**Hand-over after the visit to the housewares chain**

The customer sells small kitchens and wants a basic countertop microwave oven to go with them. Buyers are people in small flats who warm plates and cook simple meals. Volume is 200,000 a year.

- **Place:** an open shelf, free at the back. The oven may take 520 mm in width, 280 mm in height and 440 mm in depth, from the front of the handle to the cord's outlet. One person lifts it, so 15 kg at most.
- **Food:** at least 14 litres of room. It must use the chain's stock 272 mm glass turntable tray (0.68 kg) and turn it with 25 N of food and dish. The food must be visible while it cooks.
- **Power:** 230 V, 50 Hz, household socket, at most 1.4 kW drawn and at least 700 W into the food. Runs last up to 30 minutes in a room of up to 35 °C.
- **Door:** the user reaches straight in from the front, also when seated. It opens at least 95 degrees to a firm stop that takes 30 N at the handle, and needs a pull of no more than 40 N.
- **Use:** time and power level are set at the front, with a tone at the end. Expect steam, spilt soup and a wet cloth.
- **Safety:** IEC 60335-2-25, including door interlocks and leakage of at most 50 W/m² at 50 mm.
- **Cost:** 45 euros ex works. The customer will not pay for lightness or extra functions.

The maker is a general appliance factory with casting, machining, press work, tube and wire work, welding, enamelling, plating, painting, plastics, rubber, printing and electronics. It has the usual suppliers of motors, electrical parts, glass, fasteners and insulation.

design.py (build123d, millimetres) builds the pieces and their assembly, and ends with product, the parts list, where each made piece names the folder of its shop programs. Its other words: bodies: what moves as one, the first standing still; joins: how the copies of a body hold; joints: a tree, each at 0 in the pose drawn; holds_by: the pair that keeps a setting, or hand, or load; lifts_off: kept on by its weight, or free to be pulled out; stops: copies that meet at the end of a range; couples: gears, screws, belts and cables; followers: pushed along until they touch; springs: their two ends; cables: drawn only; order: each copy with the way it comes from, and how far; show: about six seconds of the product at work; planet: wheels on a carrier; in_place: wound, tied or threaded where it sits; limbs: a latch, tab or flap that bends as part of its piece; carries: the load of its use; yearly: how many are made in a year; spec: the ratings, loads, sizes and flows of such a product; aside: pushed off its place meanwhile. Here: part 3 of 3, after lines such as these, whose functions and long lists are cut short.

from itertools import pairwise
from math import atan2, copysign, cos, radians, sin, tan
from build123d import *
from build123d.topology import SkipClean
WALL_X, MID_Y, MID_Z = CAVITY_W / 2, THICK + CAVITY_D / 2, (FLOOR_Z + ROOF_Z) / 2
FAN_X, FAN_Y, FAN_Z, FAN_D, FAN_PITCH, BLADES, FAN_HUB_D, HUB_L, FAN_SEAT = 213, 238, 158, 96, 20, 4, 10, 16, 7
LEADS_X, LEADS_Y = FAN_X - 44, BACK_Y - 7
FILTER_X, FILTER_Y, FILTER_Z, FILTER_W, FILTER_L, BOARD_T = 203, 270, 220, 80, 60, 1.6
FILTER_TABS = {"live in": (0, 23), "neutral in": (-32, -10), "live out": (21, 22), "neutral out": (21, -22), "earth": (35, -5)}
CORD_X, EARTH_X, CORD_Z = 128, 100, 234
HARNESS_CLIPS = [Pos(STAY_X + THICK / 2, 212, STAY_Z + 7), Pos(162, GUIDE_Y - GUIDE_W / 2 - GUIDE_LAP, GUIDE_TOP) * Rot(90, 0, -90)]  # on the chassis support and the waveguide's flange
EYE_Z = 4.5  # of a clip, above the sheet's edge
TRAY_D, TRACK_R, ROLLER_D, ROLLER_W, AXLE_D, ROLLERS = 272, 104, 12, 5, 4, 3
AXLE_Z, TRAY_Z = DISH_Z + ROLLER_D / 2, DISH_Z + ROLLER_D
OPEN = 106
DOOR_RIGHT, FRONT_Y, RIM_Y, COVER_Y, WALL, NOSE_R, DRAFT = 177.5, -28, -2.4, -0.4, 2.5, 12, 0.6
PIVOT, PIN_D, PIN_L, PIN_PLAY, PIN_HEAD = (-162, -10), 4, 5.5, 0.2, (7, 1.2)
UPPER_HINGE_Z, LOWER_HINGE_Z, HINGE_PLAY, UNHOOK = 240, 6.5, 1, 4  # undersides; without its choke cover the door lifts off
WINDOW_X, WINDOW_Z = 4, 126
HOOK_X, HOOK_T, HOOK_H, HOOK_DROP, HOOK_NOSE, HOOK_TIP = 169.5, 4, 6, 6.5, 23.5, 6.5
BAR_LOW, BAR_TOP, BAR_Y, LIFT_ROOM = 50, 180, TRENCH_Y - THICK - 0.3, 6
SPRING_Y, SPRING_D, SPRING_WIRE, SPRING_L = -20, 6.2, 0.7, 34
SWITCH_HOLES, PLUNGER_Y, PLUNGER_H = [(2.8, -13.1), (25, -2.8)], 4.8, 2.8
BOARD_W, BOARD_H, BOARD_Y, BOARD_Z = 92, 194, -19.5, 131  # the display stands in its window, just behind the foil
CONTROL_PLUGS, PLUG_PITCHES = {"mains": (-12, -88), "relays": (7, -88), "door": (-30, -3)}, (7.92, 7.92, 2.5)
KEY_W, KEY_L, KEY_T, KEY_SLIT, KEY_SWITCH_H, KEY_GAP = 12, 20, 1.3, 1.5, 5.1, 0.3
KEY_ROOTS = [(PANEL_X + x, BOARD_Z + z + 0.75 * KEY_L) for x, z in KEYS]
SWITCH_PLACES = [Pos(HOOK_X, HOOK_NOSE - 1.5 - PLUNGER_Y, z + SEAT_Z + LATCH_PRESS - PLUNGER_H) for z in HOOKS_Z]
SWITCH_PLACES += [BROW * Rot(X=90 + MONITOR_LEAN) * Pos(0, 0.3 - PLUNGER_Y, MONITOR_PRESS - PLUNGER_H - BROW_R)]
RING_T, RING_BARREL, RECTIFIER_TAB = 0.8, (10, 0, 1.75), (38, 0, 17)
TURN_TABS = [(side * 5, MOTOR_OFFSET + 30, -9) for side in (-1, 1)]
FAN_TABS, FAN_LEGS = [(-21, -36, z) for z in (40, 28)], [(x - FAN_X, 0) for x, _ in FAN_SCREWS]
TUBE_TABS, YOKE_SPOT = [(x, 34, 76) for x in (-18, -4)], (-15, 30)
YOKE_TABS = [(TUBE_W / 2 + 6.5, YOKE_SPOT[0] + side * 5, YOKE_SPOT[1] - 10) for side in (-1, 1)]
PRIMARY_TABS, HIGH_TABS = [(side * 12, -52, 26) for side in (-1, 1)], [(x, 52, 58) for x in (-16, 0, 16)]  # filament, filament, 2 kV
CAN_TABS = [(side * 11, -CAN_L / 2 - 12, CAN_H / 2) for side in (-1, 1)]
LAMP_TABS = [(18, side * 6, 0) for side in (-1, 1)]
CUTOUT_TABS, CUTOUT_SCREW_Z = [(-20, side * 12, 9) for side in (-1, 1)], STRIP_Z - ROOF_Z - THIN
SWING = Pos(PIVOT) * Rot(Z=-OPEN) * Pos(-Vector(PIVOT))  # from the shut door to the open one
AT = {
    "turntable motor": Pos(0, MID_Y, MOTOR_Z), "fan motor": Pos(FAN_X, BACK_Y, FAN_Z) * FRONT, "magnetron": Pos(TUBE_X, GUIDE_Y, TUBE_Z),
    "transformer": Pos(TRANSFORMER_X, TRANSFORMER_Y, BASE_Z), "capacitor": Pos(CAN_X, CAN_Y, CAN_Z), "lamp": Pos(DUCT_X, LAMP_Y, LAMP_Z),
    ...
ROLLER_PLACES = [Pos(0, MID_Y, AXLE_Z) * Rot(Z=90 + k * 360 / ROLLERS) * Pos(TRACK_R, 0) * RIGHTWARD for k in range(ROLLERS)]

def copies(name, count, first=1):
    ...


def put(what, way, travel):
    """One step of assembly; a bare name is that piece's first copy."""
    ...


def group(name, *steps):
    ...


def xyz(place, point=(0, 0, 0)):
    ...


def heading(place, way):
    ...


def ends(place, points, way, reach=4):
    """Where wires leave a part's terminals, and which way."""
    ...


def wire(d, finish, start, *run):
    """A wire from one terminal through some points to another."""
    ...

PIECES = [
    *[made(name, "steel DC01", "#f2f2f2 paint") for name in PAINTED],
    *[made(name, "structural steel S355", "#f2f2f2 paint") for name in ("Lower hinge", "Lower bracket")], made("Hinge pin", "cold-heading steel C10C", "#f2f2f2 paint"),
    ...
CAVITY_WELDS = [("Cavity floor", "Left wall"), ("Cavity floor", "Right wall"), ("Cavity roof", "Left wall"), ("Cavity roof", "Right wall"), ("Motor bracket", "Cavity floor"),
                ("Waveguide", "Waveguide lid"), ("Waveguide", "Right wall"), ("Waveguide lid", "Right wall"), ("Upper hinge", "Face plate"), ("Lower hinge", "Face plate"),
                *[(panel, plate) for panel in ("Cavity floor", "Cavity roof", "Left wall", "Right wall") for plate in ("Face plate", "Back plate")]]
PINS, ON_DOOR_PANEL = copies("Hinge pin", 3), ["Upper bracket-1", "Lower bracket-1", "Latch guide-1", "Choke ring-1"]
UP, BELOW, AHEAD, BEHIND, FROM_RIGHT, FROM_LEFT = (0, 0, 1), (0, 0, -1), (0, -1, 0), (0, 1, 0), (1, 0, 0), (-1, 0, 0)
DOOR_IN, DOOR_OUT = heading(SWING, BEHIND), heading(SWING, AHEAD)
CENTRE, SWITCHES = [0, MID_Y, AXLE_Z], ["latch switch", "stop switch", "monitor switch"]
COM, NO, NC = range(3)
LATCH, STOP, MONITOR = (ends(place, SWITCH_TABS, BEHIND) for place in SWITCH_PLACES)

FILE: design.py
LIVE_IN, NEUTRAL_IN, LIVE_OUT, NEUTRAL_OUT, FILTER_EARTH = ends(AT["filter"], FILTER_TABS.values(), UP, BOARD_T)

(LIVE, NEUTRAL), (COOK, RUN), DOOR_SENSE = (ends(AT["control"], [(x + pitch / 2, z), (x - pitch / 2, z)], BELOW, 0) for (x, z), pitch in zip(CONTROL_PLUGS.values(), PLUG_PITCHES))
CORES, (CORD,), (PLUG,) = ends(AT["stopper"], [(2, 1), (1, -2), (-2, 0)], UP, 5), ends(AT["stopper"], [(0, 0, 5)], BELOW, 0), ends(AT["plug"], [(0, 0)], BELOW, 28)
(STUD,), (LUG,), (DIODE,) = (ends(AT[name], [tab], FROM_RIGHT) for name, tab in (("earth", RING_BARREL), ("lug", RING_BARREL), ("rectifier", RECTIFIER_TAB)))
(CUTOUT_OUT,), (CUTOUT_IN,) = (ends(AT["cut-out"], [tab], way) for tab, way in zip(CUTOUT_TABS, (AHEAD, BEHIND)))
YOKE_CUTOUT = ends(AT["magnetron"], YOKE_TABS, BELOW)

LAMP, FAN, TURN, PRIMARY, HIGH, CAN, TUBE = (ends(AT[name], points, way) for name, points, way in (
    ("lamp", LAMP_TABS, FROM_RIGHT), ("fan motor", FAN_TABS, FROM_LEFT), ("turntable motor", TURN_TABS, BEHIND), ("transformer", PRIMARY_TABS, AHEAD),
    ("transformer", HIGH_TABS, BEHIND), ("capacitor", CAN_TABS, AHEAD), ("magnetron", TUBE_TABS, BEHIND)))

BROWN, BLUE, GREEN, RED, SILICONE = "brown plastic", "blue plastic", "green plastic", "red plastic", "white rubber"
ON_SUPPORT, ON_GUIDE = ([[xyz(place, (side * 1.3, y, EYE_Z)) for y in (5, -5)] for side in (-1, 1)] for place in HARNESS_CLIPS)  # two wires through each clip
TO_FAN = [[(152 + 3 * k, 102, 140), (154 + 3 * k, 106, 110), (155 + 3 * k, 135, 99), (162 + 4 * k, 230, 98), (x, LEADS_Y - 2, 96), (x, LEADS_Y - 2, 108), (x + 2, 290 + 6 * k, 122 - 6 * k)] for k, x in enumerate((LEADS_X - 2, LEADS_X + 2))]
WIRES = [
    wire(7, "black rubber", CORD, (CORD_X, 331, CORD_Z), (CORD_X, 340, CORD_Z - 1), (CORD_X, 366, 190), (110, 395, 50), PLUG),
    wire(2.5, BROWN, CORES[0], (150, 296, 240), (195, 295, 241), LIVE_IN), wire(2.5, BLUE, CORES[1], (140, 285, 234), (165, 263, 237), NEUTRAL_IN),
    wire(2.5, GREEN, CORES[2], (124, 275, 238), (108, 268, 238), (118, 298, CORD_Z), STUD),  # slack, so that it would tear last
    wire(2.5, GREEN, FILTER_EARTH, (243, 258, 238), (250.5, 228, 234), *ON_SUPPORT[1], (254, 196, 231), LUG),
    # the relays switch the live and the door switches the neutral, so the transformer is cut off at both ends; the monitor shorts a welded latch switch
    wire(2.5, BROWN, LIVE_OUT, (215, 300, 242), (165, 288, 243), (128, 255, 226), CUTOUT_IN),
    wire(2.5, BROWN, CUTOUT_OUT, (135, 185, 230), (158, 140, 232), (190, 52, 222), (194, 52, 120), (173, 58, 117), (169.5, 14, 117), MONITOR[NC]),
    wire(2.5, BROWN, MONITOR[NC], (168, 13, 121), (173, 60, 122), (200, 48, 100), (220, 22, 55), LIVE),
    # the magnetron's own cut-out stops the transformer and leaves the fan switched on
    wire(2.5, RED, COOK, (250, 22, 56), (262, 62, 96), (258, 105, 124), YOKE_CUTOUT[0]),
    wire(2.5, RED, YOKE_CUTOUT[1], (266, 130, 120), (270, 78, 96), (262, 40, 50), (240, 30, 36), PRIMARY[1]),
    wire(2.5, BLUE, NEUTRAL_OUT, (230, 243, 238), (246.5, 226, 234), *ON_SUPPORT[0], (247, 190, 235), (244, 120, 238), (215, 50, 215), (204, 54, 100), (176, 62, 50), LATCH[COM]),
    wire(2, BLUE, LATCH[COM], (175, 61, 42), (190, 50, 46), (212, 20, 46), NEUTRAL),
    wire(2.5, BLUE, LATCH[NO], (164, 62, 64), (163, 53, 102), (167, 24, 111), MONITOR[COM]),
    wire(2.5, BLUE, MONITOR[NO], (169.5, 18, 114), (172, 58, 112), (200, 46, 80), (205, 44, 46), PRIMARY[0]),
    # lamp, fan and turntable lie behind the door switches, so the lamp burns only while the fan is switched on to cool its duct
    wire(2, BLUE, PRIMARY[0], (208, 42, 50), (218, 44, 95), (242, 72, 160), (240, 86, 179), LAMP[0]), wire(2, RED, RUN, (235, 20, 54), (255, 60, 120), (244, 100, 170), LAMP[1]),
    *[wire(2, colour, LAMP[k], (237, 90 + 6 * k, 168), (215, 99, 149 - 3 * k), (180, 102.5, 147.3 - 2.6 * k), *ON_GUIDE[k], *TO_FAN[k], FAN[k]) for k, colour in enumerate((BLUE, RED))],
    *[wire(2, colour, FAN[k], (x + 2, 293 + 5 * k, 126 - 6 * k), (x, LEADS_Y + 2, 109), (x, LEADS_Y + 2, 94), (164, 230 + 4 * k, 60), (156, 220 + 4 * k, 19), (135, 220 + 4 * k, 17), (20, 218 - 5 * k, 18), TURN[k])
      for k, (colour, x) in enumerate(((BLUE, LEADS_X - 2), (RED, LEADS_X + 2)))],
    *[wire(1.5, RED, DOOR_SENSE[k], (197, 25, 132 + 4 * k), (188, 57, 139 + 4 * k), (175, 61, 141 + 4 * k), STOP[k]) for k in (COM, NO)],
    # high voltage: the filament, and the doubler
    *[wire(4, SILICONE, HIGH[k], (228, 192 - 6 * k, 80), (256, 196 - 6 * k, 110), (258, 198 - 6 * k, 195), (250, 218 - 6 * k, 206), (225, 222 - 8 * k, 217), TUBE[k]) for k in (0, 1)],
    wire(4, SILICONE, HIGH[2], (225, 182, 58), (208, 174, 40), CAN[0]), wire(4, SILICONE, DIODE, (242, 178, 31), CAN[1]),
    wire(4, SILICONE, CAN[1], (237, 175, 42), (241, 189, 59), (227, 193, 68), (218, 182, 71), HIGH[1]),
]

product = {
    "name": "Microwave oven",
    "yearly": 200000,
    "pieces": {name: piece for some in PIECES for name, piece in some.items()},
    "bodies": {
        "cabinet": ["Face plate-1"],
        "door": ["Door frame-1", "Handle-1", "Glass tape-1", "Door glass-1", "Glass stopper-1", "Door panel-1", "Sealer film-1", "Choke cover-1", "Latch spring-1",
                 *ON_DOOR_PANEL, *PINS, *copies("Door screw", 4), *copies("Handle screw", 2)],
        "latch": ["Latch head-1"],
        **{name: [f"Switch plunger-{k}"] for k, name in enumerate(SWITCHES, 1)},
        "fan": ["Fan shaft-1", "Fan blade-1", "Hub ring-1"],
        "turntable": ["Turntable shaft-1", "Roller stay-1"],
        "tray": ["Tray-1"],
        **{f"roller {k}": [f"Roller-{k}"] for k in (1, 2, 3)},
    },
    "joins": [
        *[[f"{a}-1", f"{b}-1", "weld"] for a, b in CAVITY_WELDS], *[[copy, "Door panel-1", "weld"] for copy in ON_DOOR_PANEL],  # spot welds; the choke ring's are made through its slits
        [PINS[0], "Upper bracket-1", "weld"], *[[pin, "Lower bracket-1", "weld"] for pin in PINS[1:]], ["Seam sealer-1", "Cavity floor-1", "glue"],
        *[[sole, foot, "glue"] for sole, foot in zip(copies("Rubber sole", 4), copies("Foot", 4))],
        *[[copy, "Right wall-1", "clamp"] for copy in copies("Edge guard", 3)],  # each grips the flange of roof or floor with it
        ["Harness clip-1", "Chassis support-1", "clamp"], ["Harness clip-2", "Waveguide-1", "clamp"],  # the second grips the lid with it
        *[[copy, "Base plate-1", "snap"] for copy in copies("Foot", 4)],
        *[[copy, "Right wall-1", "snap"] for copy in copies("Push rivet", 2)],
        *[[copy, "Latch carrier-1", "snap"] for copy in copies("Door switch", 3)],
        ["Shaft seal-1", "Cavity floor-1", "snap"], ["Cord stopper-1", "Back plate-1", "snap"], ["Choke cover-1", "Choke ring-1", "snap"],
        ["Rating label-1", "Face plate-1", "glue"], ["Keypad foil-1", "Panel frame-1", "glue"], ["Sealer film-1", "Door panel-1", "glue"],
        ["Glass tape-1", "Door frame-1", "glue"], ["Door glass-1", "Glass tape-1", "glue"], ["Capacitor cushion-1", "Base plate-1", "glue"],  # all self-adhesive
        ["Fan blade-1", "Fan shaft-1", "press"], ["Hub ring-1", "Fan blade-1", "clamp"], ["Roller stay-1", "Turntable shaft-1", "rests"],
        *[[copy, "Roller stay-1", "snap"] for copy in copies("Roller", 3)],
    ],
    "joints": [
        {"name": "door", "type": "hinge", "on": "cabinet", "moves": "door", "at": [*PIVOT, MID_Z], "axis": UP, "range": [0, OPEN], "holds_by": "hand"},  # 0 is open; when shut, the latch holds it
        {"name": "latch", "type": "slide", "on": "door", "moves": "latch", "at": xyz(SWING, (HOOK_X, SPRING_Y, WINDOW_Z)), "axis": UP, "range": [0, LIFT_ROOM]},
        *[{"name": name, "type": "slide", "on": "cabinet", "moves": name, "at": xyz(place, (0, PLUNGER_Y, 0)), "axis": heading(place, BELOW), "range": [0, PLUNGER_H]}
          for name, place in zip(SWITCHES, SWITCH_PLACES)],
        {"name": "fan", "type": "hinge", "on": "cabinet", "moves": "fan", "at": [FAN_X, FAN_Y, FAN_Z], "axis": BEHIND},
        {"name": "turntable", "type": "hinge", "on": "cabinet", "moves": "turntable", "at": CENTRE, "axis": UP},
        {"name": "tray", "type": "hinge", "on": "turntable", "moves": "tray", "at": [0, MID_Y, TRAY_Z + 1], "axis": UP, "lifts_off": True},
        *[{"name": f"roller {k}", "type": "hinge", "on": "turntable", "moves": f"roller {k}", "at": xyz(place), "axis": heading(place, UP)} for k, place in enumerate(ROLLER_PLACES, 1)],
    ],
    "stops": [{"joint": "door", "at": 0, "between": [PINS[2], "Lower hinge-1"]}, {"joint": "door", "at": OPEN, "between": ["Choke cover-1", "Face plate-1"]},
              {"joint": "latch", "at": 0, "between": ["Latch head-1", "Door frame-1"]}, {"joint": "latch", "at": LIFT_ROOM, "between": ["Latch head-1", "Choke cover-1"]}],
    "followers": [{"joint": "latch", "between": ["Latch head-1", "Latch carrier-1"], "toward": -1},
                  *[{"joint": name, "between": [f"Switch plunger-{k}", "Latch head-1"], "toward": -1} for k, name in enumerate(SWITCHES, 1)]],
    "couples": [  # the tray's weight presses the rollers on the floor, so it turns twice as fast as their stay
        *[{"follows": f"roller {k}", "drive": "turntable", "ratio": -2 * TRACK_R / ROLLER_D, "between": [f"Roller-{k}", "Cavity floor-1"], "friction": True, "planet": True} for k in (1, 2, 3)],
        {"follows": "tray", "drive": "turntable", "ratio": 1, "between": ["Tray-1", "Roller-1"], "friction": True, "planet": True},
    ],
    "limbs": [{"name": f"key {k}", "of": "Panel frame-1", "box": [[x - KEY_W / 2, FRONT_Y, z - KEY_L], [x + KEY_W / 2, BOARD_Y, z]], "at": [x, FRONT_Y + KEY_T / 2, z], "axis": FROM_RIGHT,
               "range": [0, 2]} for k, (x, z) in enumerate(KEY_ROOTS, 1)],
    "springs": [{"copy": "Latch spring-1", "from": ["latch", xyz(SWING, (HOOK_X, SPRING_Y, BAR_TOP))], "to": ["door", xyz(SWING, (HOOK_X, SPRING_Y, BAR_TOP + SPRING_L))]}],
    "cables": WIRES,
    "order": [
        group("cavity", put("Cavity floor", UP, 0), put("Motor bracket", BELOW, 30), put("Left wall", FROM_LEFT, 30), put("Right wall", FROM_RIGHT, 30), put("Cavity roof", UP, 30),
              group("waveguide", put("Waveguide", UP, 0), put("Waveguide lid", UP, 30)), put("@waveguide", FROM_RIGHT, 30),
              group("face", put("Face plate", UP, 0), put("Upper hinge", BEHIND, 30), put("Lower hinge", BELOW, 20)), put("@face", AHEAD, 40), put("Back plate", BEHIND, 40),
              {"put": ["Seam sealer-1"], "in_place": "poured"}),
        put("@cavity", UP, 0),  # welded, then painted
        put("Rating label", AHEAD, 10), put(copies("Edge guard", 2), UP, 10), put("Edge guard-3", BELOW, 10), put("Harness clip-2", AHEAD, 10),
        put("Shaft seal", UP, 20), put(["Turntable motor-1", "Turntable shaft-1"], BELOW, 50), put(copies("Motor screw", 2), BELOW, 20),
        put("Waveguide cover", FROM_LEFT, 20), put(copies("Push rivet", 2), FROM_LEFT, 20), put("Thermal cut-out", UP, 30), put("Cut-out screw", FROM_RIGHT, 20),
        group("carrier", put("Latch carrier", UP, 0), *[put([f"Door switch-{k}", f"Switch plunger-{k}"], FROM_LEFT, 30) for k in (1, 2, 3)]),
        {"put": ["@carrier"], "path": [[0, 20, 0], [130, 0, 0]]}, put(copies("Carrier screw", 2), FROM_RIGHT, 20),
        put("Magnetron", UP, 110), put(copies("Magnetron screw", 2), UP, 20), put(copies("Magnetron nut", 2), BELOW, 20),
        put("Air duct", UP, 120), put(copies("Duct screw", 2), FROM_RIGHT, 20), put("Lamp", FROM_RIGHT, 60), put(copies("Lamp screw", 2), FROM_RIGHT, 20),
        group("fan", put(["Fan motor-1", "Fan shaft-1"], UP, 0), put("Fan blade", AHEAD, 30), put("Hub ring", AHEAD, 10)),
        group("hood", put("Fan duct", UP, 0), put("Filter board", UP, 30), put(copies("Filter screw", 4), UP, 20)),
        put(["@fan", "@hood"], UP, 150),  # the fan lies in its duct
        put(copies("Spring washer", 2, 5), BEHIND, 10), put(copies("Fan motor screw", 2), BEHIND, 20), put(copies("Fan duct screw", 2), BEHIND, 20),
        put("Chassis support", FROM_RIGHT, 40), put("Support screw-1", AHEAD, 20), put("Support screw-2", BEHIND, 20), put("Harness clip-1", UP, 10),
        put("Earth terminal-2", FROM_RIGHT, 20), put("Spring washer-7", FROM_RIGHT, 10), put("Lug screw", FROM_RIGHT, 20),
        group("panel", put("Panel frame", UP, 0), put("Keypad foil", AHEAD, 10), put("Control board", BEHIND, 40), put(copies("Board screw", 6), BEHIND, 20)),
        put("@panel", AHEAD, 50), put(copies("Panel screw", 4), BEHIND, 20),
        group("base", put("Base plate", UP, 0), put(copies("Foot", 4), BELOW, 20), put(copies("Rubber sole", 4), BELOW, 10),
              put("Transformer", UP, 30), put(copies("Spring washer", 4), BELOW, 10), put(copies("Transformer screw", 4), BELOW, 20),
              put("Capacitor cushion", UP, 10), put("Capacitor", UP, 30), put("Capacitor holder", UP, 50), put("Rectifier", UP, 30),
              put(copies("Holder screw", 2), BELOW, 20), put(copies("Holder nut", 2), UP, 20)),
        put("@base", BELOW, 110), put(copies("Base screw", 6), BELOW, 20),
        put("Cord stopper", BEHIND, 30), put("Mains plug", UP, 30), put("Earth screw", BEHIND, 20), put("Earth terminal", AHEAD, 20), put("Earth nut", AHEAD, 20),
        group("upper bracket", put("Upper bracket", UP, 0), put(PINS[0], UP, 20)), group("lower bracket", put("Lower bracket", UP, 0), put(PINS[1:], UP, 30)),
        group("door panel", put("Door panel", UP, 0), *[put(what, DOOR_OUT, 30) for what in ("@upper bracket", "@lower bracket", "Latch guide")], put("Choke ring", DOOR_IN, 30)),
        group("door", put("Door frame", UP, 0), put("Glass tape", DOOR_IN, 40), put("Door glass", DOOR_IN, 40), put("Glass stopper", DOOR_IN, 40),
              put("Handle", DOOR_OUT, 20), put(copies("Handle screw", 2), DOOR_IN, 40),
              group("latch", put("Latch head", UP, 0), put("Latch spring", UP, 40)), put("@latch", DOOR_IN, 40),
              put("@door panel", DOOR_IN, 60), put(copies("Door screw", 4), DOOR_IN, 30), put("Sealer film", DOOR_IN, 20)),
        {"put": ["@door"], "path": [[0, 0, UNHOOK], [0, -60, 0]]}, {**put("Choke cover", DOOR_IN, 50), "aside": {"Latch head-1": [0, 0, LIFT_ROOM - 0.5]}},
        put("Outer case", BEHIND, 330), put(copies("Case screw", 4), BEHIND, 20), put("Side screw-1", FROM_LEFT, 20), put("Side screw-2", FROM_RIGHT, 20),
        group("stay", put("Roller stay", UP, 0), *[put(f"Roller-{k}", heading(place, UP), 15) for k, place in enumerate(ROLLER_PLACES, 1)]),
        {"put": ["@stay"], "path": [[0, 0, 25], [0, -300, 0]]}, {"put": ["Tray-1"], "path": [[0, 0, 25], [0, -320, 0]]},
    ],
    "show": [{"move": {"door": OPEN}, "seconds": 1.5}, {"light": True, "seconds": 0.3}, {"move": {"turntable": 180, "fan": 3600}, "seconds": 2.5, "steady": True},
             {"light": False, "seconds": 0.2}, {"move": {"door": 0}, "seconds": 1.5}],
    "carries": [{"on": ["Tray-1"], "newtons": 30}],
    "spec": {"volts": 230, "watts": 1200, "grams": 13500, "loads": [{"on": "Handle-1", "newtons": 35, "way": DOOR_OUT}, {"joint": "door", "newtons": 35}]},
}
